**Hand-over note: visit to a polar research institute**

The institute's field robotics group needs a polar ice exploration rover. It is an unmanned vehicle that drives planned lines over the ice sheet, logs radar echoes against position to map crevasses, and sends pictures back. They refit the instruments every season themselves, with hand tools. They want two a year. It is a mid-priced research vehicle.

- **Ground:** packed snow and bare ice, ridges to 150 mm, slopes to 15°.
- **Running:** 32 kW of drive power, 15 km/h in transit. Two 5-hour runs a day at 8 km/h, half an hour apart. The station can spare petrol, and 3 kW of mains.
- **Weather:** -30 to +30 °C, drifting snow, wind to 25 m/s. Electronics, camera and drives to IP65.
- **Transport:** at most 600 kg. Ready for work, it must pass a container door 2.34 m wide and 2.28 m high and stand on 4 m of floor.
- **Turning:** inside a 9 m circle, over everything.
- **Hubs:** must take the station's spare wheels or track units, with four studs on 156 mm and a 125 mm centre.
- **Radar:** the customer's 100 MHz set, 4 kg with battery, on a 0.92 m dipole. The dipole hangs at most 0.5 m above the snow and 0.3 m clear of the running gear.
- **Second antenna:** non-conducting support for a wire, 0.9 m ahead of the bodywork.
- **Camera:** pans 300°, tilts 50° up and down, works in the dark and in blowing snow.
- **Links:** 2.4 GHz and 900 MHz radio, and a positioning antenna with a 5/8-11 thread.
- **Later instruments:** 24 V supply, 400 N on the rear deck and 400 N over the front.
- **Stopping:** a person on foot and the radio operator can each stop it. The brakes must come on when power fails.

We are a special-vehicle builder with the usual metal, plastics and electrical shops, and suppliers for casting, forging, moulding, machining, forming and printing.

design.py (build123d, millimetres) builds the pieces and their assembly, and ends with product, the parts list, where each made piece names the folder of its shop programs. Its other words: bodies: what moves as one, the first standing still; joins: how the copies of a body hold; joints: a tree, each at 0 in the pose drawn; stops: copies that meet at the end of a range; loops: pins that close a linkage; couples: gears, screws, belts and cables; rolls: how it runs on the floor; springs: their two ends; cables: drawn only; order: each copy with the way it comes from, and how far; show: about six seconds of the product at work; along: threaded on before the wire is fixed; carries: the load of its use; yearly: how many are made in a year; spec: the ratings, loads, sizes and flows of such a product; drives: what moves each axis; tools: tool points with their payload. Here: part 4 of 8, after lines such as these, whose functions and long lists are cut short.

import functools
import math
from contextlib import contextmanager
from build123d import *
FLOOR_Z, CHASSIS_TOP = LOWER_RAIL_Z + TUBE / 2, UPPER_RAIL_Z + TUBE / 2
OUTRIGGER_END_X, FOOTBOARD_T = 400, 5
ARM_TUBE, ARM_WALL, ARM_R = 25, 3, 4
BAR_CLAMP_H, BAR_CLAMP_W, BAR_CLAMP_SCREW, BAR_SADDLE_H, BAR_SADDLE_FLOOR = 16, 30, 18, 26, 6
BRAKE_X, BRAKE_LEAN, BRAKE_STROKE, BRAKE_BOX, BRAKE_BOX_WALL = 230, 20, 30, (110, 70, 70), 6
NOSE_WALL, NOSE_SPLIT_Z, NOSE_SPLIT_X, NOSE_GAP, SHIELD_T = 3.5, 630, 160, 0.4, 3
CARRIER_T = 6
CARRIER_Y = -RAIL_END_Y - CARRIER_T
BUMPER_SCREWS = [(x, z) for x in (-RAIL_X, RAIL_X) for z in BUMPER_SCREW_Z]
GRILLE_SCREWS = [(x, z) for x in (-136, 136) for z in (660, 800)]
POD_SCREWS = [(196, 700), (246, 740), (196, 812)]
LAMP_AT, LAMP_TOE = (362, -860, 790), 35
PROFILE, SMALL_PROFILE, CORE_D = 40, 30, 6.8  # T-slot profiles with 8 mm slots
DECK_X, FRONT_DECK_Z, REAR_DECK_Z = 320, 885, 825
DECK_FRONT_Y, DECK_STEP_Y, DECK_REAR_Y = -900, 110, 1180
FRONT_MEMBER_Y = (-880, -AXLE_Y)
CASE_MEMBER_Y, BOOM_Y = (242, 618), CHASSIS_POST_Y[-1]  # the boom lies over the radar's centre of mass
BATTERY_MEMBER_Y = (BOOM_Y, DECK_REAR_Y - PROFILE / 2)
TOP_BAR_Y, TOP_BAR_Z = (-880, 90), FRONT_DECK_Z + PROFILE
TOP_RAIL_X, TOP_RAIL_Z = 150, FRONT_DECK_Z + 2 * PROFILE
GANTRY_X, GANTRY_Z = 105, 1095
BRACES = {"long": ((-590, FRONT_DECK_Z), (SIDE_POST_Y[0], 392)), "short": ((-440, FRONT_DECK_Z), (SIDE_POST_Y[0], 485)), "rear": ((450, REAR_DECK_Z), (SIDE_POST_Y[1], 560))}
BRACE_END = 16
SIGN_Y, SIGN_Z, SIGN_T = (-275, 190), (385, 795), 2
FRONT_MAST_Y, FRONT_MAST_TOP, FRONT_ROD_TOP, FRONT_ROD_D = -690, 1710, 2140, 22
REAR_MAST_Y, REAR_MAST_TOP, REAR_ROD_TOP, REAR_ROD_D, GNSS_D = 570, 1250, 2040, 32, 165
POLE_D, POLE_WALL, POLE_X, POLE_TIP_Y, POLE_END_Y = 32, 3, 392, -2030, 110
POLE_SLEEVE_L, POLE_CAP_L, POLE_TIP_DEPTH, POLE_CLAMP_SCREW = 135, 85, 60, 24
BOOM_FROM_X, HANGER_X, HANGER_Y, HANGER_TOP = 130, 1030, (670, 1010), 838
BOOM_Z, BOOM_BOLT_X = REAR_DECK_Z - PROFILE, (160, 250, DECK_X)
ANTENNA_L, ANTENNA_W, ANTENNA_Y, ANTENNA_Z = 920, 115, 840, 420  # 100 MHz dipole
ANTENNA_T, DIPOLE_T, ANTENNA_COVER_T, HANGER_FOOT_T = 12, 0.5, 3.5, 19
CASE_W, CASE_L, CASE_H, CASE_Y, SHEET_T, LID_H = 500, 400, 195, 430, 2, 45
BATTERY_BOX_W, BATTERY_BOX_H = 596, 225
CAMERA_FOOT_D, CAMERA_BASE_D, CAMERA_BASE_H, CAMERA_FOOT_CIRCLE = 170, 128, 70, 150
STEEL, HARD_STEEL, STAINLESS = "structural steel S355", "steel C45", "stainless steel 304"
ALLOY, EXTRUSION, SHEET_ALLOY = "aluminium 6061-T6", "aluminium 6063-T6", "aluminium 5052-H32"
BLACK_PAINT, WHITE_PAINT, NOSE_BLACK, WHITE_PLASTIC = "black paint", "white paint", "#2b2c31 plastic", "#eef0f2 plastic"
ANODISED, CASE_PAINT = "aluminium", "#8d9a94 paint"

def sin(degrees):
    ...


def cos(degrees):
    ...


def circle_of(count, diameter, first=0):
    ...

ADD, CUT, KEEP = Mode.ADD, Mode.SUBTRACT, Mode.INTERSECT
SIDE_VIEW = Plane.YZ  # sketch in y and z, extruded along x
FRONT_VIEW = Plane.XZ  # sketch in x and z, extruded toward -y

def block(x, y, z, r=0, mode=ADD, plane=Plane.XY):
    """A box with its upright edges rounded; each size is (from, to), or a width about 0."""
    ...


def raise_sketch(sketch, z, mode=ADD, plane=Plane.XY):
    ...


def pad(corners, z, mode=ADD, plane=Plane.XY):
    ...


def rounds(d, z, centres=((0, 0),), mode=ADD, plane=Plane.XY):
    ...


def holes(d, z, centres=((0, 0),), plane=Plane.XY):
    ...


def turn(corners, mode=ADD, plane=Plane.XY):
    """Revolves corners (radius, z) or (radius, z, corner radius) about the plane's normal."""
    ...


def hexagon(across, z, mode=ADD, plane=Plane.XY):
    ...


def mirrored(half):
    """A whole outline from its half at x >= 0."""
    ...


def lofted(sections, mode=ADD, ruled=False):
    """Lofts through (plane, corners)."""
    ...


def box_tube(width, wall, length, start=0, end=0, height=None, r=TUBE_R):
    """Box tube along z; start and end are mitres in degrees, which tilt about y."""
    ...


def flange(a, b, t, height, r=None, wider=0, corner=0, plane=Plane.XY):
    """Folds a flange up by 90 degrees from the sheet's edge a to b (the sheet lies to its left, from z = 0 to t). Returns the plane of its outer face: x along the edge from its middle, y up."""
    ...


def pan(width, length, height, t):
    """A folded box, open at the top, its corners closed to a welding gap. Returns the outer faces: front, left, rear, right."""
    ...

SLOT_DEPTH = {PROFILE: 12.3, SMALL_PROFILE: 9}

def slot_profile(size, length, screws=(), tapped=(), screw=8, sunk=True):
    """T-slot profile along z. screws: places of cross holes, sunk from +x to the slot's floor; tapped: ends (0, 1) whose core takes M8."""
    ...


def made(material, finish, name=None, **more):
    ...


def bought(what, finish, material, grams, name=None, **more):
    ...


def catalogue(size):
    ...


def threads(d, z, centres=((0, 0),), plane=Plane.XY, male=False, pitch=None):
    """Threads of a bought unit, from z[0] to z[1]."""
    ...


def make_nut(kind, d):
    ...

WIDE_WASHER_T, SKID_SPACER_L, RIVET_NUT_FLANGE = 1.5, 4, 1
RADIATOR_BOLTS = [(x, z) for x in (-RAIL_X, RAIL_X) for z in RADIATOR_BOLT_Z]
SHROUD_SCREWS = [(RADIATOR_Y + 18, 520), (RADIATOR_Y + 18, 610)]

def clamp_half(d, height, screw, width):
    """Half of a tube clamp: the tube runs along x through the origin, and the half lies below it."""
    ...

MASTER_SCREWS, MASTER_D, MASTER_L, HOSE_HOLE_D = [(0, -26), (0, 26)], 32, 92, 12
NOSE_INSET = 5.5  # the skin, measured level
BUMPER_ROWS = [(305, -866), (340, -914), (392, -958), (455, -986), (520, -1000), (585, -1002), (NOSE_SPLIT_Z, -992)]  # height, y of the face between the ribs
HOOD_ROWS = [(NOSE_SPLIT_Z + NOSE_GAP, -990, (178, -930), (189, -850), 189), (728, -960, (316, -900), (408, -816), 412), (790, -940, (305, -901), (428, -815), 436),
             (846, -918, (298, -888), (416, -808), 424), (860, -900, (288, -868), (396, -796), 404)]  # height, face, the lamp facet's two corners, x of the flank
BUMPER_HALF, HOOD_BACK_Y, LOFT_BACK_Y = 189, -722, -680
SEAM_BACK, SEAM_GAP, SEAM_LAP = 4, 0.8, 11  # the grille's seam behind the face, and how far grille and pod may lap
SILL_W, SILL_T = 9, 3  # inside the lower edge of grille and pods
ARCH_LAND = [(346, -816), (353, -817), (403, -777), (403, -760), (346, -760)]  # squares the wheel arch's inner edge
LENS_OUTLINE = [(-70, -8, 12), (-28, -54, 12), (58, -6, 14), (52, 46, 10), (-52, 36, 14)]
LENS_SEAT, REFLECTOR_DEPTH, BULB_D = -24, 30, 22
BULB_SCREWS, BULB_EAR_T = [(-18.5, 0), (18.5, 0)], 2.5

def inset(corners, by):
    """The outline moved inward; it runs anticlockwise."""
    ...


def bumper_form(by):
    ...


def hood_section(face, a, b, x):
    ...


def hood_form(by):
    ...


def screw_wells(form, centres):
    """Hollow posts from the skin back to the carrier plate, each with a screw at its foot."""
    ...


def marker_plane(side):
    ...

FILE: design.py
@made("PA12", NOSE_BLACK)
def make_bumper():
    recess = mirrored([(66, 402, 16), (88, 545, 12)])
    with BuildPart(mode=Mode.PRIVATE) as room:
        add(bumper_form(NOSE_INSET))
        block(500, (-1100, 0), (0, BUMPER_ROWS[0][0] + NOSE_WALL), mode=CUT)
        pad(inset(recess, -NOSE_WALL), (940, 1100), CUT, FRONT_VIEW)
        pad(inset(recess, -NOSE_WALL), (915, 940), CUT, FRONT_VIEW)
    with BuildPart(mode=Mode.PRIVATE) as arch:  # the ledge under the grille, and the inner ribs that run down from it
        add(Pos(0, -9, 0) * bumper_form(0))
        pad(mirrored([(92, 553, 12), (68, 388, 4), (83, 388, 4), (104, 535, 30), (104, 572, 5), (78, 572, 8), (78, 620, 8)]), (900, 1100), KEEP, FRONT_VIEW)
    with BuildPart() as part:
        add(bumper_form(0))
        add(arch.part)
        add(room.part, mode=CUT)
        pad(recess, (915 + NOSE_WALL, 1100), CUT, FRONT_VIEW)
        with BuildPart(mode=Mode.PRIVATE) as floor:  # the recess's sloping floor
            pad([(-938, 398), (-984, 549), (-980, 549), (-934, 398)], 190, plane=SIDE_VIEW)
            pad(inset(recess, -1), (900, 1100), KEEP, FRONT_VIEW)
        add(floor.part)
        pad(inset(recess, 1), (900, 930), CUT, FRONT_VIEW)
        pad(mirrored([(52, 334, 8), (64, 374, 8)]), (860, 1100), CUT, FRONT_VIEW)  # air inlet
        pad([(-846, 290), (-862, 495, 20), (-826, 520, 10), (-826, 640), (-600, 640), (-600, 290)], 500, CUT, SIDE_VIEW)  # rear edge
        for side in (-1, 1):
            block(80, 36, (-8, 1.5), 12, plane=marker_plane(side))
            block(72.6, 28.6, (-2, 10), 10, CUT, marker_plane(side))
        screw_wells(bumper_form(1), BUMPER_SCREWS)
    return part.part


@functools.cache
def hood_skin():
    foot, *lowest = HOOD_ROWS[0]
    with BuildPart(mode=Mode.PRIVATE) as sill:
        block(1000, (-1100, 0), (0, foot + SILL_T))
        pad(inset(hood_section(*lowest), SILL_W), (0, 1000), CUT)
    with BuildPart(mode=Mode.PRIVATE) as room:
        add(hood_form(NOSE_INSET))
        add(sill.part, mode=CUT)
    with BuildPart(mode=Mode.PRIVATE) as skin:
        add(hood_form(0))
        add(room.part, mode=CUT)
        block(1000, (HOOD_BACK_Y, 0), (0, 1000), mode=CUT)
    return skin.part


def behind_seam(gap):
    """The left lamp pod's share of the skin, less a gap. The seam crosses the rib's flank squarely, and runs straight back over the top."""
    ceiling = HOOD_ROWS[-1][0] - NOSE_WALL
    line = [(face + SEAM_BACK + gap, min(z, ceiling)) for z, face, *_ in HOOD_ROWS]
    with BuildPart(mode=Mode.PRIVATE) as share:
        pad([(line[0][0], 0), *line, (line[-1][0], 1000), (0, 1000), (0, 0)], (NOSE_SPLIT_X - SEAM_LAP, 500), plane=SIDE_VIEW)
        block((0, NOSE_SPLIT_X + gap), (-1100, 0), (ceiling - gap, 1000), mode=CUT)
    return share.part


def hood_posts():
    """What the screw wells are trimmed to: just under the outer skin."""
    return Pos(0, 1, 0) * hood_form(0)


@made("PA12", NOSE_BLACK)
def make_grille():
    with BuildPart() as part:
        add(hood_skin())
        block(2 * (NOSE_SPLIT_X + SEAM_LAP), (-1100, CARRIER_Y - 4), (0, 1000), mode=KEEP)
        add(behind_seam(0), mode=CUT)
        mirror(behind_seam(0), about=Plane.YZ, mode=CUT)
        for row in range(11):  # staggered mesh
            centres = [(x, 660 + 13 * row) for x in range(-84 + 12 * (row % 2), 85, 24)]
            with BuildSketch(mode=Mode.PRIVATE) as mesh:
                with Locations(*centres):
                    Rectangle(20, 9)
            raise_sketch(mesh.sketch, (900, 1100), CUT, FRONT_VIEW)
        for x in ((-98, -6), (6, 98)):  # upper vents
            block(x, (814, 840), (880, 1100), 6, CUT, FRONT_VIEW)
        screw_wells(hood_posts(), GRILLE_SCREWS)
    return part.part


LAMP = Plane(LAMP_AT, x_dir=(cos(LAMP_TOE), sin(LAMP_TOE), 0), z_dir=(sin(LAMP_TOE), -cos(LAMP_TOE), 0))  # the left one; z looks out


def lamp_pod():
    add(hood_skin())
    add(behind_seam(SEAM_GAP), mode=KEEP)
    with BuildPart(mode=Mode.PRIVATE) as bucket:
        pad(inset(LENS_OUTLINE, -4), (LENS_SEAT - 6, 30), plane=LAMP)
        add(Pos(-0.6, 0.8, 0) * hood_form(0), mode=KEEP)
    add(bucket.part)
    pad(inset(LENS_OUTLINE, -0.4), (LENS_SEAT - 2, 40), CUT, LAMP)
    pad(inset(LENS_OUTLINE, 4), (LENS_SEAT - 10, 0), CUT, LAMP)
    pad([(-825, 640), (-825, 702, 25), (-700, 772), (-700, 640)], (295, 500), CUT, SIDE_VIEW)  # wheel arch: room for the tyre at full lock and full bump
    pad(ARCH_LAND, (700, 735), CUT)
    screw_wells(hood_posts(), POD_SCREWS)


@made("PA12", NOSE_BLACK)
def make_left_lamp_pod():
    with BuildPart() as part:
        lamp_pod()
    return part.part


def other_hand(shape):
    with BuildPart() as part:
        add(shape)
        mirror(about=Plane.YZ, mode=Mode.REPLACE)
    return part.part


@made("PA12", NOSE_BLACK)
def make_right_lamp_pod():
    return other_hand(make_left_lamp_pod())


def shrunk(factor):
    return [(x * factor, y * factor, r * factor) for x, y, r in LENS_OUTLINE]


@made("PA12", "#e4ebf0 paint")
def make_left_reflector():
    rim, floor = LENS_SEAT, LENS_SEAT - REFLECTOR_DEPTH
    with BuildPart() as part:
        pad(LENS_OUTLINE, (rim - 2, rim))
        lofted([(Plane.XY.offset(z), corners) for z, corners in ((rim - 2, inset(LENS_OUTLINE, 4.5)), (rim - 18, shrunk(0.7)), (floor, shrunk(0.42)))])
        lofted([(Plane.XY.offset(z), corners) for z, corners in ((rim, inset(LENS_OUTLINE, 6.5)), (rim - 16, shrunk(0.66)), (floor + 3, shrunk(0.39)))], CUT)
        rounds(BULB_D + 6, (floor - 8, floor + 1))
        block(45, 9, (floor - 8, floor + 1), 4)
        holes(2.3, (floor - 8, floor + 1), BULB_SCREWS)
        holes(BULB_D + 0.3, (floor - 8, rim))
    return part.part


@made("PA12", "#e4ebf0 paint")
def make_right_reflector():
    return other_hand(make_left_reflector())


@made("resin", "clear")
def make_left_lens():
    def dome(wall):
        return [(Plane.XY.offset(z), inset(corners, wall)) for z, corners in ((LENS_SEAT, LENS_OUTLINE), (1 - wall, LENS_OUTLINE), (7 - wall, shrunk(0.86)), (10 - wall, shrunk(0.55)))]

    with BuildPart() as part:
        lofted(dome(0), ruled=True)
        lofted(dome(2.5), CUT, ruled=True)
    return part.part


@made("resin", "clear")
def make_right_lens():
    return other_hand(make_left_lens())


@bought("sealed LED headlamp module 12 V 15 W with plug", "#f2f2ea plastic", "PC", 30)
def make_headlamp_bulb():
    with BuildPart() as part:
        turn([(0, -14), (14, -14), (14, 0), (BULB_D / 2, 0), (BULB_D / 2, 12), (7, 14), (7, 38, 5), (0, 38)])
        block(45, 9, (-BULB_EAR_T, 0), 4)
        holes(3.2, (-BULB_EAR_T, 0), BULB_SCREWS)
    return part.part


@bought("self-adhesive side reflector 72x28, amber", "#e8741c plastic", "acrylic", 12)
def make_side_reflector():
    with BuildPart() as part:
        block(72, 28, (0, 7), 10)
        fillet(part.edges().group_by(Axis.Z)[-1], 2.5)
    return part.part


@made(STEEL, BLACK_PAINT)
def make_nose_carrier():
    """Bolted to the nose posts."""
    with BuildPart() as part:
        pad(mirrored([(128, 345, 12), (140, 640, 20), (266, 716, 14), (266, 760, 14), (216, 832, 14)]), (0, CARRIER_T))
        for z in ((385, 468), (478, 775)):  # air to the radiator
            block(150, z, (0, CARRIER_T), 15, CUT)
        holes(9, (0, CARRIER_T), RADIATOR_BOLTS)
        holes(6, (0, CARRIER_T), BUMPER_SCREWS + GRILLE_SCREWS + [(side * x, z) for side in (-1, 1) for x, z in POD_SCREWS])
    return part.part


@made("HDPE", "#2a2c2a plastic")
def make_splash_shield():
    with BuildPart() as part:
        pad([(-822, 492, 8), (-620, 492, 20), (-575, 560, 30), (-575, 690, 15), (-822, 690, 8)], (0, SHIELD_T))
        holes(7, (0, SHIELD_T), SHROUD_SCREWS)
    return part.part


# ================================================================ deck: T-slot profiles, each along its own z
MEMBER_L, DECK_W = 2 * DECK_X - PROFILE, 2 * DECK_X + PROFILE
FRONT_DECK_TOP, REAR_DECK_TOP = FRONT_DECK_Z + PROFILE / 2, REAR_DECK_Z + PROFILE / 2
REAR_MEMBER_Y = (*CASE_MEMBER_Y, *BATTERY_MEMBER_Y)
SIDE_POST_FOOT = FLOOR_Z + FOOTBOARD_T
GANTRY_FOOT = TOP_BAR_Z + PROFILE / 2


@made(EXTRUSION, ANODISED)
def make_front_deck_rail():
    with BuildPart() as part:
        slot_profile(PROFILE, DECK_STEP_Y - DECK_FRONT_Y, [y - DECK_FRONT_Y for y in FRONT_MEMBER_Y])
    return part.part


@made(EXTRUSION, ANODISED)
def make_rear_deck_rail():
    with BuildPart() as part:
        slot_profile(PROFILE, DECK_REAR_Y - DECK_STEP_Y, [y - DECK_STEP_Y for y in REAR_MEMBER_Y])
    return part.part


@made(EXTRUSION, ANODISED)
def make_deck_member():
    with BuildPart() as part:
        slot_profile(PROFILE, MEMBER_L, tapped=(0, 1))
    return part.part


@made(EXTRUSION, ANODISED)
def make_side_post():
    with BuildPart() as part:
        slot_profile(PROFILE, FRONT_DECK_Z - PROFILE / 2 - SIDE_POST_FOOT, [BRACES["long"][1][1] - SIDE_POST_FOOT], tapped=(0,))
    return part.part


@made(EXTRUSION, ANODISED)
def make_top_bar():
    with BuildPart() as part:
        slot_profile(PROFILE, DECK_W, [PROFILE / 2, DECK_W - PROFILE / 2], sunk=False)
        for z in ((0, 13), (DECK_W - 13, DECK_W)):
            holes(8, z)
    return part.part


@made(EXTRUSION, ANODISED)
def make_top_rail():
    with BuildPart() as part:
        slot_profile(PROFILE, DECK_STEP_Y - DECK_FRONT_Y, [y - DECK_FRONT_Y for y in TOP_BAR_Y], sunk=False)
    return part.part


@made(EXTRUSION, ANODISED)
def make_gantry_post():
    with BuildPart() as part:
        slot_profile(PROFILE, GANTRY_Z - PROFILE / 2 - GANTRY_FOOT, tapped=(1,))
    return part.part


@made(EXTRUSION, ANODISED)
def make_gantry_bar():
    with BuildPart() as part:
        slot_profile(PROFILE, 2 * GANTRY_X + PROFILE, [PROFILE / 2, 2 * GANTRY_X + PROFILE / 2])
    return part.part


def brace(name, drilled_ends=(0, 1)):
    length = math.dist(*BRACES[name])
    slot_profile(SMALL_PROFILE, length + 2 * BRACE_END, [BRACE_END + end * length for end in drilled_ends], screw=6)


@made(EXTRUSION, ANODISED)
def make_long_brace():
    """On the inner faces of rail and post, clear of the front tyre at full lock and full bump."""
    with BuildPart() as part:
        brace("long", drilled_ends=(0,))
    return part.part


@made(EXTRUSION, ANODISED)
def make_short_brace():
    with BuildPart() as part:
        brace("short")
    return part.part


@made(EXTRUSION, ANODISED)
def make_rear_brace():
    with BuildPart() as part:
        brace("rear")
    return part.part


@made(EXTRUSION, ANODISED)
def make_front_mast():
    with BuildPart() as part:
        slot_profile(PROFILE, FRONT_MAST_TOP - FRONT_DECK_TOP)
    return part.part

@made(EXTRUSION, ANODISED)
def make_rear_mast():
    with BuildPart() as part:
        slot_profile(PROFILE, REAR_MAST_TOP - REAR_DECK_TOP, tapped=(1,))
    return part.part


BOOM_END_X = HANGER_X - 1.5 * SMALL_PROFILE
HANGER_BAR_Y = (HANGER_Y[0] - 30, HANGER_Y[1] + 30)
ANTENNA_TOP = ANTENNA_Z + ANTENNA_T + DIPOLE_T + ANTENNA_COVER_T
HANGER_STAY_L, HANGER_STAY_SCREWS = 245, (40, 205)


@made(EXTRUSION, ANODISED)
def make_boom():
    with BuildPart() as part:
        slot_profile(PROFILE, BOOM_END_X - BOOM_FROM_X, [x - BOOM_FROM_X for x in BOOM_BOLT_X], tapped=(1,), sunk=False)
    return part.part


BRACKET_T, BRACKET_W, BRACKET_LEGS, BRACKET_SCREWS = 4, 30, (250, 100), ((40, 230), (35, 85))


@made(SHEET_ALLOY, ANODISED)
def make_boom_bracket():
    """Its corner is the origin; the long leg lies on the boom, the short one on the hanger bar."""
    t, half = BRACKET_T, BRACKET_W / 2
    with BuildPart() as part:
        pad([(-BRACKET_LEGS[0], -half, 4), (-2 * t, -half), (-2 * t, half), (-BRACKET_LEGS[0], half, 4)], (0, t))
        short = flange((-2 * t, -half), (-2 * t, half), t, BRACKET_LEGS[1], corner=4)
        holes(6.6, (0, t), [(-along, 0) for along in BRACKET_SCREWS[0]])
        holes(6.6, (-t, 0), [(0, along) for along in BRACKET_SCREWS[1]], short)
    return part.part


@made(EXTRUSION, ANODISED)
def make_hanger_bar():
    start, end = HANGER_BAR_Y
    with BuildPart() as part:
        slot_profile(SMALL_PROFILE, end - start, [y - start for y in HANGER_Y], screw=6)
        holes(9, SMALL_PROFILE, [(0, BOOM_Y - start)], SIDE_VIEW)
    return part.part


@made(EXTRUSION, ANODISED)
def make_hanger_upright():
    with BuildPart() as part:
        slot_profile(SMALL_PROFILE, HANGER_TOP - ANTENNA_TOP - HANGER_FOOT_T, tapped=(0,))
    return part.part


@made(EXTRUSION, ANODISED)
def make_hanger_stay():
    with BuildPart() as part:
        slot_profile(SMALL_PROFILE, HANGER_STAY_L, HANGER_STAY_SCREWS, screw=6)
    return part.part


def slot_nut(size, d):
    """z = 0 is the profile's face; the slot runs along y."""
    lip, low, wide, narrow = (4.3, 10.3, 9, 6.3) if size == PROFILE else (2.5, 7.5, 7, 5)
    pad(mirrored([(narrow, -low), (wide, -lip - 2), (wide, -lip), (3.9, -lip), (3.9, -1)]), 20, plane=FRONT_VIEW)
    holes(d, (-low, 0))
    with Locations((0, 7, 2.6 - SLOT_DEPTH[size])):  # the sprung ball keeps it where it is pushed to
        Sphere(2.5)


@bought("T-nut M8 with spring ball for slot 8, profile 40", "zinc steel", "steel", 14, "T-nut M8", threads=threads(8, (-4.3, -10.3)))
def make_t_nut_m8():
    with BuildPart() as part:
        slot_nut(PROFILE, 8)
    return part.part


@bought("T-nut M6 with spring ball for slot 8, profile 40", "zinc steel", "steel", 15, "T-nut M6", threads=threads(6, (-1, -10.3)))
def make_t_nut_m6():
    with BuildPart() as part:
        slot_nut(PROFILE, 6)
    return part.part


@bought("T-nut M6 with spring ball for slot 8, profile 30", "zinc steel", "steel", 10, "Small T-nut M6", threads=threads(6, (-1, -7.5)))
def make_small_t_nut_m6():
    with BuildPart() as part:
        slot_nut(SMALL_PROFILE, 6)
    return part.part


@bought("T-nut M8 with spring ball for slot 8, profile 30", "zinc steel", "steel", 9, "Small T-nut M8", threads=threads(8, (-2.5, -7.5)))
def make_small_t_nut_m8():
    with BuildPart() as part:
        slot_nut(SMALL_PROFILE, 8)
    return part.part


GUSSET, GUSSET_T, GUSSET_HOLE = 40, 5, PROFILE / 2


@bought("die-cast corner gusset 40x40 for slot 8", "cast aluminium", "aluminium", 45)
def make_gusset():
    """Its legs run along x and z."""
    with BuildPart() as part:
        pad([(0, 0), (GUSSET, 0), (GUSSET, GUSSET_T), (GUSSET_T, GUSSET), (0, GUSSET)], 36, plane=FRONT_VIEW)
        block((GUSSET_T, GUSSET), 29, (GUSSET_T, GUSSET), mode=CUT)
        holes(9, (0, GUSSET_T), [(GUSSET_HOLE, 0)])
        holes(9, (0, GUSSET_T), [(0, GUSSET_HOLE)], SIDE_VIEW)
    return part.part


@bought("end cap for profile 40x40, with ribbed peg", "black plastic", "PA6", 6)
def make_end_cap():
    with BuildPart() as part:
        block(PROFILE, PROFILE, (0, 3), 2)
        rounds(CORE_D + 0.04, (-8, 0))  # the peg's ribs as crushed in the core
    return part.part


def on_brace(name, z):
    (y0, z0), (y1, z1) = BRACES[name]
    return y0 + (y1 - y0) * (z - z0) / (z1 - z0), z


SIGN_SCREWS = [(name, on_brace(name, z)) for name, z in (("short", 680), ("short", 530), ("rear", 580), ("rear", 620))]


@made(SHEET_ALLOY, "#dfe8f6 paint")
def make_sign_plate():
    with BuildPart() as part:
        block(SIGN_Y, SIGN_Z, (0, SIGN_T), 6)
        holes(7.5, (0, SIGN_T), [centre for _, centre in SIGN_SCREWS])
    return part.part


# ---------------------------------------------------------------- poles
POLE_L, POLE_SADDLE_H, POLE_CAP_H = POLE_END_Y - POLE_TIP_Y, POLE_X - DECK_W / 2, 22
POLE_BORE = POLE_D + 0.3  # of sleeve and tip, with room for the epoxy
POLE_CLAMP_SCREWS = [(0, -POLE_CLAMP_SCREW), (0, POLE_CLAMP_SCREW)]


@made("phenolic laminate", "#e3e2d2 paint")
def make_pole():
    with BuildPart() as part:
        rounds(POLE_D, (0, POLE_L))
        holes(POLE_D - 2 * POLE_WALL, (0, POLE_L))
    return part.part


@made("ABS", "#6c7382 plastic")
def make_pole_sleeve():
    bore = POLE_BORE / 2
    with BuildPart() as part:
        turn([(bore, 1), (bore + 0.6, 0), (19, 0), (20, 1), (20, POLE_SLEEVE_L), (bore, POLE_SLEEVE_L)])
    return part.part


@made("ABS", "#b0202e plastic")
def make_pole_tip():
    bore = POLE_BORE / 2
    with BuildPart() as part:
        turn([(bore, 1), (bore + 0.6, 0), (21, 0), (21, POLE_CAP_L, 6), (0, POLE_CAP_L), (0, POLE_TIP_DEPTH), (bore, POLE_TIP_DEPTH)])
    return part.part


@made(ALLOY, ANODISED)
def make_pole_saddle():
    with BuildPart() as part:
        clamp_half(POLE_D, POLE_SADDLE_H, POLE_CLAMP_SCREW, BAR_CLAMP_W)
        holes(6, (-20, 0), POLE_CLAMP_SCREWS)
        holes(9, (-POLE_SADDLE_H, 0))
        holes(14, (20 - POLE_SADDLE_H, 0))
    return part.part


@made(ALLOY, ANODISED)
def make_pole_clamp():
    with BuildPart() as part:
        clamp_half(POLE_D, POLE_CAP_H, POLE_CLAMP_SCREW, BAR_CLAMP_W)
        holes(6.6, (-POLE_CAP_H, 0), POLE_CLAMP_SCREWS)
    return part.part


# ---------------------------------------------------------------- antennas
FRONT_ROD_FOOT, FRONT_ROD_CLAMP_Z, AMPLIFIER_Z = 1580, (1612, 1662), 1408
MAST_TIE_Z, MAST_LEAD_OFF = {"Front mast": (1090, 1240, 1330), "Rear mast": (1010, 1110)}, 4
GNSS_AT, REAR_ROD_AT, MAST_PLATE_T = (44, -22), (-26, 76), 8  # from the rear mast's centre


@bought("omnidirectional rod antenna 2.4 GHz, 22x560, N socket", "#17181c plastic", "PVC", 260)
def make_front_rod_antenna():
    length, r = FRONT_ROD_TOP - FRONT_ROD_FOOT, FRONT_ROD_D / 2
    with BuildPart() as part:
        turn([(0, -16), (8, -16), (8, 0), (r, 0), (r, length, 4), (0, length)])
    return part.part


@bought("mast-head radio amplifier with surge arrester, 12 V 6 W through its coaxial lead, IP67", "aluminium", "aluminium", 220)
def make_radio_amplifier():
    with BuildPart() as part:
        block(38, 76, (0, 42), 6)
        block(20, 108, (0, 3), 5)
        holes(6.6, (0, 3), [(0, -46), (0, 46)])
    return part.part


def tie():
    """Round a profile and the lead on its +y face."""
    half = PROFILE / 2
    hull = [(-half, -half, 1.5), (half, -half, 1.5), (half, half, 1.5), (0, half + 2 * MAST_LEAD_OFF, 3.5), (-half, half, 1.5)]
    with BuildPart() as part:
        pad(inset(hull, -1.3), 4.8)
        block((half, half + 6), (8, 15), 7.5, 1)  # head
        pad(hull, 10, CUT)
    return part.part


@bought("cable tie 4.8x200, for outdoors", "black plastic", "PA6", 1.3)
def make_cable_tie():
    return tie()


RAIL_TIE_Y = (-600, -574)


@bought("white cable tie 4.8x200, for outdoors", WHITE_PLASTIC, "PA6", 1.3)
def make_rail_tie():
    return tie()


@made(SHEET_ALLOY, ANODISED)
def make_mast_plate():
    (gx, gy), (rx, ry) = GNSS_AT, REAR_ROD_AT
    with BuildPart() as part:
        pad([(-24, -24, 10), (gx + 24, gy - 30, 22), (gx + 24, gy + 22, 20), (rx + 20, ry + 24, 18), (rx - 26, ry + 24, 20)], (0, MAST_PLATE_T))
        holes(9, (0, MAST_PLATE_T))
        holes(17, (0, MAST_PLATE_T), [GNSS_AT, REAR_ROD_AT])
    return part.part


UNC = dict(d=15.875, pitch=2.309)  # 5/8-11, the surveyor's thread


@bought("GNSS survey antenna, multi-band, 5/8-11 mount, 5 V", "#dcdccd plastic", "ASA", 420, "GNSS antenna", threads=threads(z=(0, 22), **UNC))
def make_gnss_antenna():
    r = GNSS_D / 2
    with BuildPart() as part:
        turn([(0, 0), (20, 0), (24, 11), (r - 10, 14), (r, 20, 3), (r - 3, 29, 4), (r / 2, 40, 120), (0, 42)])
        holes(UNC["d"], (0, 22))
    return part.part


@bought("hexagon bolt 5/8-11 x 1 in, with nylon patch", "stainless steel", "steel", 72, threads=threads(z=(0, -25.4), male=True, **UNC))
def make_antenna_bolt():
    with BuildPart() as part:
        hexagon(23.8, (0, 10))
        rounds(UNC["d"], (-25.4, 0))
    return part.part


@bought("omnidirectional rod antenna 900 MHz, 32x785, N socket with M16 stud", "#17181c plastic", "PVC", 700, threads=threads(16, (0, -26), male=True))
def make_rear_rod_antenna():
    length, r = REAR_ROD_TOP - REAR_MAST_TOP - MAST_PLATE_T, REAR_ROD_D / 2
    with BuildPart() as part:
        turn([(0, -26), (8, -26), (8, 0), (r, 0), (r, length, 5), (0, length)])
    return part.part


@bought("inertial unit with GNSS heading receiver, 24 V 5 W, IP67", WHITE_PAINT, "aluminium", 520)
def make_inertial_unit():
    with BuildPart() as part:
        block(120, 70, (0, 46), 8)
        block(152, 30, (0, 3), 6)
        holes(6.6, (0, 3), [(-68, 0), (68, 0)])
    return part.part


# ---------------------------------------------------------------- on the deck's inner faces
FUSE_BOX_Y, FUSE_BOX_EAR = -210, 68
BRAKE_TEE_X, BRAKE_TEE_L, BRAKE_TEE_T = 30, 50, 20


@bought("sealed fuse and relay box with engine control unit on CAN, 12 V, ignition, starter, fan, lamp and front drive relays", "black plastic", "PA6", 850)
def make_fuse_box():
    with BuildPart() as part:
        block(120, 70, (0, 50), 8)
        block(2 * FUSE_BOX_EAR + 18, 24, (0, 3), 6)
        holes(6.6, (0, 3), [(-FUSE_BOX_EAR, 0), (FUSE_BOX_EAR, 0)])
    return part.part


@bought("brake line tee, three ports M10x1", "brass", "brass", 140)
def make_brake_tee():
    with BuildPart() as part:
        block(BRAKE_TEE_L, BRAKE_TEE_T, (0, BRAKE_TEE_T), 2)
        holes(6.6, (0, BRAKE_TEE_T))
    return part.part


# ---------------------------------------------------------------- radar: y runs along the dipole from its middle
HANGER_FOOT_SCREWS = [(x, y) for x in (-28, 28) for y in (-24, 24)]
ANTENNA_SCREWS = [(x, y + post - ANTENNA_Y) for post in HANGER_Y for x, y in HANGER_FOOT_SCREWS]
FEED_SCREWS, FEED_POST_D, FEED_POST_BORE, RADAR_BATTERY_SCREWS = [(0, -40), (0, 40)], 12, 7, [(-20, -79), (20, -79)]
TRANSCEIVER_SCREWS, FEED_WELL_D = [(x, y) for x in (-30, 30) for y in (-18, 18)], 20
COVER_SCREWS = [(x, y) for x in (-40, 40) for y in (20 - ANTENNA_L / 2, ANTENNA_L / 2 - 20)]


@made("acetal (POM)", "#23242a plastic")
def make_antenna_plate():
    with BuildPart() as part:
        block(ANTENNA_W, ANTENNA_L, (0, ANTENNA_T), 8)
        holes(6, (0, ANTENNA_T), ANTENNA_SCREWS + COVER_SCREWS)
        holes(6.6, (0, ANTENNA_T), TRANSCEIVER_SCREWS + RADAR_BATTERY_SCREWS)
        holes(FEED_WELL_D, (0, ANTENNA_T), FEED_SCREWS)
    return part.part


@made("copper", "copper")
def make_dipole_arm():
    end = ANTENNA_L / 2 - 4
    with BuildPart() as part:
        pad(mirrored([(14, 12, 4), (ANTENNA_W / 2 - 4, 110, 30), (ANTENNA_W / 2 - 4, end, 6)]), (0, DIPOLE_T))
        holes(6.6, (0, DIPOLE_T), FEED_SCREWS[1:])
        holes(11, (0, DIPOLE_T), [(x, -y) for x, y in ANTENNA_SCREWS + COVER_SCREWS + RADAR_BATTERY_SCREWS if y < 0])  # clear of all other screws
    return part.part


@made("ABS", "#d9d6cf plastic")
def make_antenna_cover():
    with BuildPart() as part:
        block(ANTENNA_W, ANTENNA_L, (0, ANTENNA_COVER_T), 8)
        holes(7.5, (0, ANTENNA_COVER_T), ANTENNA_SCREWS + COVER_SCREWS + TRANSCEIVER_SCREWS + RADAR_BATTERY_SCREWS)
        holes(FEED_POST_D + 0.5, (0, ANTENNA_COVER_T), FEED_SCREWS)
    return part.part


@made("acetal (POM)", "black plastic")
def make_hanger_foot():
    with BuildPart() as part:
        block(76, 68, (0, HANGER_FOOT_T), 8)
        holes(6.6, (0, HANGER_FOOT_T), HANGER_FOOT_SCREWS)
        holes(9, (0, HANGER_FOOT_T))
        holes(17, (0, 11))
    return part.part


RADAR_BLOCK_H, RADAR_H = 20, 244
LARGE_WASHER_T, DISC_SPRING_T, DISC_SPRING_FITTED = 1.6, 0.8, 0.95


@bought("large washer ISO 7093 6.4x18x1.6", "stainless steel", "steel", 2.8)
def make_large_washer():
    with BuildPart() as part:
        rounds(18, (0, LARGE_WASHER_T))
        holes(6.4, (0, LARGE_WASHER_T))
    return part.part


@bought("disc spring 18x6.2x0.8, free height 1.3", "stainless steel", "spring steel", 1.4)
def make_disc_spring():
    """Fitted 0.35 below its free height, at 700 N; the plastics under it shrink by 0.17 at -30 C."""
    with BuildPart() as part:
        turn([(9, 0), (9, DISC_SPRING_T), (5.5, DISC_SPRING_FITTED), (3.1, DISC_SPRING_FITTED), (3.1, DISC_SPRING_FITTED - DISC_SPRING_T), (7.5, 0)])
    return part.part


@made("brass C360", "brass")
def make_feed_post():
    """Clamped between a dipole arm and its terminal on the transceiver; no plastic lies under that screw."""
    with BuildPart() as part:
        rounds(FEED_POST_D, (0, ANTENNA_COVER_T + RADAR_BLOCK_H))
        holes(FEED_POST_BORE, (0, ANTENNA_COVER_T + RADAR_BLOCK_H))
    return part.part


@made("acetal (POM)", "#2a2a2e plastic")
def make_radar_block():
    with BuildPart() as part:
        block(84, (-100, 84), (0, RADAR_BLOCK_H), 8)
        holes(6.6, (0, RADAR_BLOCK_H), TRANSCEIVER_SCREWS + RADAR_BATTERY_SCREWS)
        holes(FEED_POST_D + 0.5, (0, RADAR_BLOCK_H), FEED_SCREWS)
    return part.part


@bought("ground-penetrating radar transceiver 100 MHz, 12 V 15 W, Ethernet, insulated feed terminals M6", "#f0d810 paint", "aluminium", 2100, threads=threads(6, (0, 16), FEED_SCREWS + TRANSCEIVER_SCREWS))
def make_radar_transceiver():
    with BuildPart() as part:
        block(80, (-60, 78), (0, RADAR_H), 9)
        block((37, 40), (-62, 80), (RADAR_H - 92, RADAR_H - 62), mode=CUT)  # the latch's band
        rounds(14, (RADAR_H, RADAR_H + 26), [(0, -25), (0, 55)])  # data and trigger plugs
        holes(6, (0, 16), FEED_SCREWS + TRANSCEIVER_SCREWS)
    return part.part


@bought("radar battery pack 12 V 7 Ah with fuse, latch and contacts", "#202024 plastic", "ABS", 1700, threads=threads(6, (0, 16), RADAR_BATTERY_SCREWS))
def make_radar_battery():
    band = (RADAR_H - 92, RADAR_H - 62)
    with BuildPart() as part:
        block(68, (-98, -60), (0, RADAR_H - 6), 6)
        block((37, 42), (-56, 74), band)
        block((30, 42), (-68, -60), band)
        block((40, 42), (-62, -50), band)
        holes(6, (0, 16), RADAR_BATTERY_SCREWS)
    return part.part


# ================================================================ equipment case and battery box
CASE_SCREWS = [(x, y - CASE_Y) for x in (-230, 230) for y in CASE_MEMBER_Y]
TRAY_MOUNTS, TRAY_LIFT, TRAY_T = [(x, y) for x in (-219, 219) for y in (-134, 134)], 15, 4
CONNECTOR_PITCH, CONNECTOR_Z, CONNECTOR_IN, CONNECTOR_OUT, KEY_AT = 42, 140, 14, 40, (-140, 95)
VENT_AT, VENT_D, VENT_THREAD_L = (-180, CONNECTOR_Z), 16, 12  # in the rear wall
CONNECTORS = {  # the wall (front -1, rear 1), the place on it in pitches toward the left, and the kind; each has its own keying
    "front antenna": (-1, -5, "Antenna"), "charge": (-1, -4, "Power"), "engine data": (-1, -3, "Signal"), "engine": (-1, -2, "Signal"), "inertial": (-1, -1, "Signal"), "camera": (-1, 0, "Power"),
    "selector": (-1, 1, "Signal"), "throttle": (-1, 2, "Signal"), "brake": (-1, 3, "Power"), "steering": (-1, 4, "Power"), "encoder": (-1, 5, "Signal"),
    "battery 0": (1, -2, "Battery"), "battery 1": (1, -1, "Battery"), "instruments": (1, 0, "Signal"), "right stop": (1, 1, "Signal"), "left stop": (1, 2, "Signal"), "radar 0": (1, 3, "Signal"), "radar 1": (1, 4, "Signal"), "rear antenna": (1, 5, "Antenna")}
CONNECTOR_D = {"Signal": 16, "Antenna": 16, "Power": 22, "Battery": 22}
GASKET_T, GASKET_SQUEEZE, LID_GAP, LID_SCREW_Y, LID_SCREW_DOWN = 6, 2, RIVET_NUT_FLANGE, (-130, 130), 30  # the rivet nuts' flanges fill the gap
LID_TOP = CASE_H + GASKET_T - GASKET_SQUEEZE + SHEET_T
HANDLE_SCREWS = [(100, -60), (100, 60)]
LID_W, LID_L = (size + 2 * (SHEET_T + LID_GAP) for size in (CASE_W, CASE_L))


def trough(width, length, height):
    """The floor, front and rear wall of a box whose two sides are welded on. Returns the walls' outer faces."""
    x, y = width / 2 - SHEET_T, length / 2 - 2 * SHEET_T
    block(2 * x, 2 * y, (0, SHEET_T))
    return {way: flange((way * x, way * y), (-way * x, way * y), SHEET_T, height) for way in (-1, 1)}


def trough_side(length, height):
    pad(mirrored([(length / 2, 0, 2 * SHEET_T), (length / 2, height)]), (0, SHEET_T))


@made(SHEET_ALLOY, CASE_PAINT)
def make_equipment_case():
    with BuildPart() as part:
        walls = trough(CASE_W, CASE_L, CASE_H)
        holes(7, (0, SHEET_T), CASE_SCREWS)
        holes(4.5, (0, SHEET_T), TRAY_MOUNTS)
        for way, place, kind in CONNECTORS.values():
            holes(CONNECTOR_D[kind] + 0.4, (-SHEET_T, 0), [(-way * place * CONNECTOR_PITCH, CONNECTOR_Z)], walls[way])
        holes(22.4, (-SHEET_T, 0), [(-KEY_AT[0], KEY_AT[1])], walls[1])
        holes(VENT_D + 0.4, (-SHEET_T, 0), [(-VENT_AT[0], VENT_AT[1])], walls[1])
    return part.part


@made(SHEET_ALLOY, CASE_PAINT)
def make_case_side():
    with BuildPart() as part:
        trough_side(CASE_L, CASE_H)
        holes(7, (0, SHEET_T), [(y, LID_TOP - LID_SCREW_DOWN) for y in LID_SCREW_Y])
    return part.part


@made(SHEET_ALLOY, CASE_PAINT)
def make_case_lid():
    with BuildPart() as part:
        trough(LID_W, LID_L, LID_H)
        holes(5.5, (0, SHEET_T), HANDLE_SCREWS)
    return part.part


@made(SHEET_ALLOY, CASE_PAINT)
def make_lid_side():
    with BuildPart() as part:
        trough_side(LID_L, LID_H)
        holes(5.5, (0, SHEET_T), [(y, LID_SCREW_DOWN) for y in LID_SCREW_Y])
    return part.part


@made("foam", "black rubber")
def make_lid_gasket():
    with BuildPart() as part:
        block(CASE_W + 0.6, CASE_L + 0.6, (0, GASKET_T), 1)
        block(CASE_W - 30, CASE_L - 30, (0, GASKET_T), 6, CUT)
    return part.part


@bought("closed-end rivet nut M5, flange 10x1", "zinc steel", "steel", 3, threads=threads(5, (RIVET_NUT_FLANGE, -12)))
def make_rivet_nut():
    with BuildPart() as part:
        turn([(0, -16), (3.5, -16), (3.5, 0), (5, 0), (5, RIVET_NUT_FLANGE), (0, RIVET_NUT_FLANGE)])  # without the bulge that it throws behind the sheet
        holes(5, (-12, RIVET_NUT_FLANGE))
    return part.part


@bought("bow handle 120, M5", "#6d7572 plastic", "PA6", 50, threads=threads(5, (0, 12), [(0, -60), (0, 60)]))
def make_case_handle():
    with BuildPart() as part:
        pad([(-68, 0), (-52, 0), (-52, 16, 6), (52, 16, 6), (52, 0), (68, 0), (68, 26, 14), (-68, 26, 14)], 20, plane=SIDE_VIEW)
        holes(5, (0, 12), [(0, -60), (0, 60)])
    return part.part


@bought("rubber bobbin isolator 15x15, M4 female both ends", "black rubber", "rubber", 5, threads=threads(4, (0, 7)) + threads(4, (TRAY_LIFT, TRAY_LIFT - 7)))
def make_tray_isolator():
    with BuildPart() as part:
        rounds(15, (0, TRAY_LIFT))
        holes(4, (0, 7))
        holes(4, (TRAY_LIFT - 7, TRAY_LIFT))
    return part.part


UNIT_EAR_T, SOCKET_H = 3, 8
MOTOR_LEADS = {"selector": 6.5, "throttle": 6.5, "brake": 9, "steering": 11}  # over the sheath; the power cores have 1, 1, 2.5 and 4 mm2
ELECTRONICS = {  # width, length, height, and the places on the tray
    "Computer": (160, 112, 55, [(-128, -70)]),
    "Camera converter": (28, 112, 30, [(-28, -70), (5, -70)]),
    "Motor driver": (34, 112, 76, [(CONNECTORS[name][1] * CONNECTOR_PITCH, -70) for name in MOTOR_LEADS]),
    "Charge converter": (68, 100, 42, [(-176, 72)]),
    "Power distributor": (116, 100, 42, [(-79, 72)]),
    "Radio switch": (56, 100, 32, [(176, 72)])}


def socket_grid(across, along, *rows):
    """Places of sockets named row by row, from the front and from the right."""
    return {name: (across * (k - (len(row) - 1) / 2), along * (n - (len(rows) - 1) / 2)) for n, row in enumerate(rows) for k, name in enumerate(row) if name}


SIGNAL_SOCKETS = {  # keyed M12, up to 4 A, with room to turn their nuts
    "Computer": socket_grid(32, 38, (None, "engine data", "inertial", "encoder", "camera"), (None, "steering", "brake", "throttle", "selector"), ("supply", "radar 0", "radar 1", "radio", "board")),
    "Camera converter": socket_grid(0, 38, ("camera",), ("amplifier",), ("supply",)),
    "Motor driver": socket_grid(0, 0, ("bus",)),
    "Radio switch": socket_grid(32, 36, ("network", "front antenna"), ("supply", "amplifier"), ("stop", "rear antenna"))}
POWER_SOCKETS = {  # keyed and latching, 60 A
    "Motor driver": socket_grid(0, 76, ("motor",), ("supply",)),
    "Charge converter": socket_grid(0, 60, ("input",), ("output",)),
    "Power distributor": socket_grid(28, 25, ("computer", "converter 1", "converter 2", "camera"), ("steering", "brake", "throttle", "selector"), ("charge", "radio", "contactor", "board"), ("key", "battery 0", "battery 1", "instruments"))}
BOARD_W, BOARD_L, BOARD_T, BOARD_AT, BOARD_LIFT = 150, 110, 1.6, (60, 72), 10
BOARD_TERMINALS = {"supply": (-55, -47), "contactor": (-35, -47), "computer": (-5, -47), "left stop": (45, -47), "engine": (-45, 47), "right stop": (15, 47), "radio stop": (45, 47)}
BOARD_HOLES = [(way * x, way * (5 - BOARD_L / 2)) for way in (-1, 1) for x in (5 - BOARD_W / 2, 15, BOARD_W / 2 - 5)]


def ear_holes(name):
    return [(0, way * (ELECTRONICS[name][1] / 2 + 6)) for way in (-1, 1)]


def electronics_unit(name, fins):
    width, length, height, _ = ELECTRONICS[name]
    block(width, length, (0, height), 3)
    block(min(width, 60), length + 24, (0, UNIT_EAR_T), 3)
    for y in (12 * k - 6 * (fins - 1) for k in range(fins)):
        for side in (-1, 1):
            block((side * (width / 2 - 5), side * width / 2), (y - 3, y + 3), (6, height), mode=CUT)
    for centre in SIGNAL_SOCKETS.get(name, {}).values():
        rounds(13, (height, height + SOCKET_H), [centre])
    for x, y in POWER_SOCKETS.get(name, {}).values():
        block((x - 9, x + 9), (y - 6, y + 6), (height, height + SOCKET_H), 2)
    holes(4.5, (0, UNIT_EAR_T), ear_holes(name))


@bought("fanless rugged computer 24 V 35 W, with isolated CAN, RS-485 and Ethernet ports", "#3b3f46 paint", "aluminium", 1600)
def make_computer():
    with BuildPart() as part:
        electronics_unit("Computer", 8)
    return part.part


@bought("isolated charge converter 12 V to 24 V, 8 A, with engine-running input, off below 13.2 V", "aluminium", "aluminium", 550)
def make_charge_converter():
    with BuildPart() as part:
        electronics_unit("Charge converter", 7)
    return part.part


@bought("power distribution module 24 V 60 A, with main relay, drive contactor and a fuse for each output", "black plastic", "PA6", 600)
def make_power_distributor():
    with BuildPart() as part:
        electronics_unit("Power distributor", 0)
    return part.part


@bought("step-down converter 24 V to 12 V, 3 A, two fused outputs", "aluminium", "aluminium", 160)
def make_camera_converter():
    with BuildPart() as part:
        electronics_unit("Camera converter", 8)
    return part.part


@bought("servo driver 24 V 20 A, 50 A peak, CAN, with enable and analogue inputs", "#30343a paint", "aluminium", 380)
def make_motor_driver():
    with BuildPart() as part:
        electronics_unit("Motor driver", 8)
    return part.part


@bought("Ethernet switch with data radio, bias tee and radio stop relay, 24 V 10 W", "#2d4a78 paint", "aluminium", 260)
def make_radio_switch():
    with BuildPart() as part:
        electronics_unit("Radio switch", 0)
    return part.part


@made("FR4", "green plastic")
def make_interlock_board():
    with BuildPart() as part:
        block(BOARD_W, BOARD_L, (0, BOARD_T))
        holes(3.2, (0, BOARD_T), BOARD_HOLES)
    return part.part


@bought("hexagon spacer M3x10, male and female", "brass", "brass", 2, threads=threads(3, (BOARD_LIFT, BOARD_LIFT - 7)) + threads(3, (0, -5), male=True))
def make_board_spacer():
    with BuildPart() as part:
        hexagon(5.5, (0, BOARD_LIFT))
        rounds(3, (-5, 0))
        holes(3, (BOARD_LIFT - 7, BOARD_LIFT))
    return part.part


@made(SHEET_ALLOY, ANODISED)
def make_electronics_tray():
    with BuildPart() as part:
        block(462, 292, (0, TRAY_T), 8)
        holes(4.5, (0, TRAY_T), TRAY_MOUNTS)
        holes(4, (0, TRAY_T), [(x + u, y + v) for name, sizes in ELECTRONICS.items() for x, y in sizes[3] for u, v in ear_holes(name)])
        holes(3, (0, TRAY_T), [(x + BOARD_AT[0], y + BOARD_AT[1]) for x, y in BOARD_HOLES])
    return part.part


def connector(kind):
    """A sealed bulkhead socket with its plug screwed on; z = 0 is the wall's outer face."""
    r = CONNECTOR_D[kind] / 2
    with BuildPart() as part:
        turn([(0, -CONNECTOR_IN), (r, -CONNECTOR_IN), (r, 0), (r + 3, 0), (r + 3, 3), (r, 3), (r, 7), (r + 2, 7), (r + 2, 20), (r, 21), (r, CONNECTOR_OUT - 8), (r - 3, CONNECTOR_OUT), (0, CONNECTOR_OUT)])
    return part.part


SMALL_SHELL, LARGE_SHELL = threads(16, (0, -CONNECTOR_IN), male=True, pitch=1.5), threads(22, (0, -CONNECTOR_IN), male=True, pitch=1)


@bought("keyed bulkhead connector with plug, 2 poles 10 A and 8 signal poles, M16x1.5, IP67", "zinc steel", "brass", 45, threads=SMALL_SHELL)
def make_signal_connector():
    return connector("Signal")


@bought("coaxial bulkhead connector, type N, with plug, M16x1.5, IP67", "zinc steel", "brass", 70, threads=SMALL_SHELL)
def make_antenna_connector():
    return connector("Antenna")


@bought("keyed bulkhead connector with plug, 4 poles 30 A and 12 signal poles, M22x1, IP67", "zinc steel", "brass", 110, threads=LARGE_SHELL)
def make_power_connector():
    return connector("Power")


@bought("keyed single-pole bulkhead connector with plug, 100 A, M22x1, IP67", "black plastic", "PA6", 55, threads=LARGE_SHELL)
def make_battery_connector():
    return connector("Battery")


@bought("pressure-equalising vent plug with PTFE membrane and O-ring, M16x1.5, 120 L/h at 70 mbar, IP67", "black plastic", "PA6", 6, threads=threads(VENT_D, (0, -VENT_THREAD_L), male=True, pitch=1.5))
def make_case_vent():
    """Lets the case breathe as it cools or climbs, and keeps water and snow out; z = 0 is the wall's outer face."""
    with BuildPart() as part:
        rounds(VENT_D, (-VENT_THREAD_L, 0))
        hexagon(22, (0, 4))
        turn([(0, 4), (10, 4), (10, 9, 2), (0, 9)])
        holes(9, (-VENT_THREAD_L, 3))
    return part.part


@catalogue("ISO4035 M16x1.5")
def make_connector_nut():
    return make_nut("Thin nut", 16)


STOP_X, STOP_Z, STOP_BOX, STOP_BOX_H, STOP_SCREWS = 225, 760, 68, 53, [(-24, 24), (24, 24)]
FRONT_STOP_Y, FRONT_STOP_Z, STOP_BRACKET_T, STOP_BRACKET_SCREWS = -560, 862, 3, (-48, 48)


@bought("emergency stop button in its box, 40 mm mushroom, latching, 2 NC contacts, with gland, IP66", "#c8201c plastic", "PC", 190, threads=threads(4, (0, 8), STOP_SCREWS))
def make_stop_button():
    top = STOP_BOX_H
    with BuildPart() as part:
        block(STOP_BOX, STOP_BOX, (0, top), 6)
        turn([(0, top), (15, top), (15, top + 10), (9, top + 10), (9, top + 18), (20, top + 18), (20, top + 28, 7), (0, top + 31)])
        rounds(18, (-STOP_BOX / 2 - 18, 0), [(0, top / 2)], plane=FRONT_VIEW)  # gland
        holes(4, (0, 8), STOP_SCREWS)
    return part.part


@made(SHEET_ALLOY, ANODISED)
def make_stop_bracket():
    """Holds the front stop button on the right deck rail; y points down."""
    with BuildPart() as part:
        block(120, (-38, STOP_BOX / 2), (0, STOP_BRACKET_T), 8)
        holes(4.5, (0, STOP_BRACKET_T), STOP_SCREWS)
        holes(6.6, (0, STOP_BRACKET_T), [(x, FRONT_STOP_Z - FRONT_DECK_Z) for x in STOP_BRACKET_SCREWS])
    return part.part


@bought("key switch 24 V 6 A, off and on, 2 NO contacts, M22, IP66", "black plastic", "PA6", 45, threads=threads(22, (0, -14), male=True, pitch=1))
def make_key_switch():
    with BuildPart() as part:
        turn([(0, -42), (10, -42), (10, -14), (11, -14), (11, 0), (15, 0), (15, 10), (10, 12), (10, 20, 2), (0, 20)])
    return part.part


@bought("ring nut M22x1", "black plastic", "PA6", 2, threads=threads(22, (0, 6), pitch=1))
def make_switch_nut():
    with BuildPart() as part:
        rounds(29, (0, 6))
        holes(22, (0, 6))
    return part.part


BATTERY_BOX_L = BATTERY_MEMBER_Y[1] - BATTERY_MEMBER_Y[0] + SHEET_T  # it hangs on the rear faces of both members
BATTERY_BOX_Y, BATTERY_BOX_FLOOR = BATTERY_MEMBER_Y[0] + (PROFILE + BATTERY_BOX_L) / 2, CHASSIS_TOP - 2 - BATTERY_BOX_H
BATTERY_BOX_SCREW_X, BATTERY_H, BATTERY_LINER_H = (-230, 0, 230), 170, 20
BATTERIES = {"Drive battery": (197, 166, (-158, 50)), "Starter battery": (88, 166, (205,))}  # width, length, places along x
HOLD_DOWN_L, HOLD_DOWN_BOLTS, DECK_PLATE_T, POST_D, POST_H, FUSE_H = 568, [(-272, 0), (272, 0)], 3, 16, 10, 20
CABLE_HOLE_D, BOX_CABLE_HOLE, DECK_CABLE_HOLE = 36, (BATTERY_BOX_L / 2 - 30, 46), (60, -60)
DECK_PLATE_SCREWS = [(x, y - BATTERY_BOX_Y) for x in (-260, 260) for y in BATTERY_MEMBER_Y]


@made(SHEET_ALLOY, "#b4b6b6 paint")
def make_battery_box():
    """Its open corners drain it and let the batteries breathe."""
    tall = REAR_DECK_TOP - 4 - BATTERY_BOX_FLOOR
    with BuildPart() as part:
        front, left, rear, _ = pan(BATTERY_BOX_W, BATTERY_BOX_L, (tall, BATTERY_BOX_H), SHEET_T)
        holes(6.6, (0, SHEET_T), HOLD_DOWN_BOLTS)
        holes(CABLE_HOLE_D, (-SHEET_T, 0), [BOX_CABLE_HOLE], left)  # for the starter's cables
        holes(4.5, (-SHEET_T, 0), [(side * STOP_X + x, STOP_Z - BATTERY_BOX_FLOOR + y) for side in (-1, 1) for x, y in STOP_SCREWS], rear)
        for wall in (front, rear):
            holes(7.5, (-SHEET_T, 0), [(x, REAR_DECK_Z - BATTERY_BOX_FLOOR) for x in BATTERY_BOX_SCREW_X], wall)
    return part.part


@made("foam", "#35363a plastic")
def make_battery_liner():
    with BuildPart() as part:
        block(BATTERY_BOX_W - 9, BATTERY_BOX_L - 9, (0, BATTERY_LINER_H), 6)
        for width, length, places in BATTERIES.values():
            for x in places:
                block((x - width / 2, x + width / 2), length, (0, BATTERY_LINER_H), 4, CUT)
        holes(20, (0, BATTERY_LINER_H), HOLD_DOWN_BOLTS)
    return part.part


def battery_post(name, way):
    """way is 1 for plus, -1 for minus."""
    return way * (BATTERIES[name][0] / 2 - 20), -60


def battery(name):
    width, length, _ = BATTERIES[name]
    block(width, length, (0, BATTERY_H), 4)
    rounds(POST_D, (BATTERY_H, BATTERY_H + POST_H), [battery_post(name, way) for way in (-1, 1)])


@bought("sealed lead-acid battery 12 V 45 Ah", "#33353a plastic", "ABS", 14200)
def make_drive_battery():
    with BuildPart() as part:
        battery("Drive battery")
    return part.part


@bought("sealed lead-acid starter battery 12 V 18 Ah", "#33353a plastic", "ABS", 6000)
def make_starter_battery():
    with BuildPart() as part:
        battery("Starter battery")
    return part.part


def terminal_fuse():
    block(26, 26, (0, FUSE_H), 4)
    holes(POST_D, (0, POST_H))


@bought("clamp-on battery terminal with fuse 60 A and cover", "#a3201c plastic", "PA6", 60)
def make_bank_fuse():
    with BuildPart() as part:
        terminal_fuse()
    return part.part


@bought("clamp-on battery terminal with fuse 200 A and cover", "#a3201c plastic", "PA6", 60)
def make_starter_fuse():
    with BuildPart() as part:
        terminal_fuse()
    return part.part


@made(STEEL, BLACK_PAINT)
def make_hold_down_bar():
    with BuildPart() as part:
        box_tube(ARM_TUBE, ARM_WALL, HOLD_DOWN_L, r=ARM_R)
        holes(7, ARM_TUBE, [(0, x + HOLD_DOWN_L / 2) for x, _ in HOLD_DOWN_BOLTS], FRONT_VIEW)
    return part.part


@made(SHEET_ALLOY, "#33343a paint")
def make_deck_plate():
    with BuildPart() as part:
        block(DECK_W, (BOOM_Y - PROFILE / 2 - BATTERY_BOX_Y, DECK_REAR_Y - BATTERY_BOX_Y), (0, DECK_PLATE_T), 8)
        holes(7.5, (0, DECK_PLATE_T), DECK_PLATE_SCREWS)
        holes(CABLE_HOLE_D, (0, DECK_PLATE_T), [DECK_CABLE_HOLE])  # for the batteries' cables
    return part.part


@bought("rubber grommet for hole 36 in sheet of 2 to 3, bore 28", "black rubber", "rubber", 6)
def make_grommet():
    r = CABLE_HOLE_D / 2
    with BuildPart() as part:
        turn([(14, -DECK_PLATE_T - 2), (r + 2, -DECK_PLATE_T - 2), (r + 2, -DECK_PLATE_T), (r, -DECK_PLATE_T), (r, 0), (r + 2, 0), (r + 2, 2), (14, 2)])
    return part.part


@bought("EPDM rubber grommet for hole 12 in a wall of 6, bore 8", "black rubber", "rubber", 1)
def make_hose_grommet():
    r, wall = HOSE_HOLE_D / 2, BRAKE_BOX_WALL
    with BuildPart() as part:
        turn([(4, -wall - 2), (r, -wall - 2), (r + 0.8, -wall - 1), (r + 0.8, -wall), (r, -wall), (r, 0), (r + 2, 0), (r + 2, 2), (4, 2)])
    return part.part


# ================================================================ pan-and-tilt camera: z up from its foot, the lenses look toward -y
CAMERA_PLATE_SCREWS = [(x, y) for x in (-TOP_RAIL_X, TOP_RAIL_X) for y in (-60, 60)]
CAMERA_FOOT_SCREWS, CAMERA_FOOT_T, CAMERA_WEB_T = circle_of(4, CAMERA_FOOT_CIRCLE, 45), 8, 8
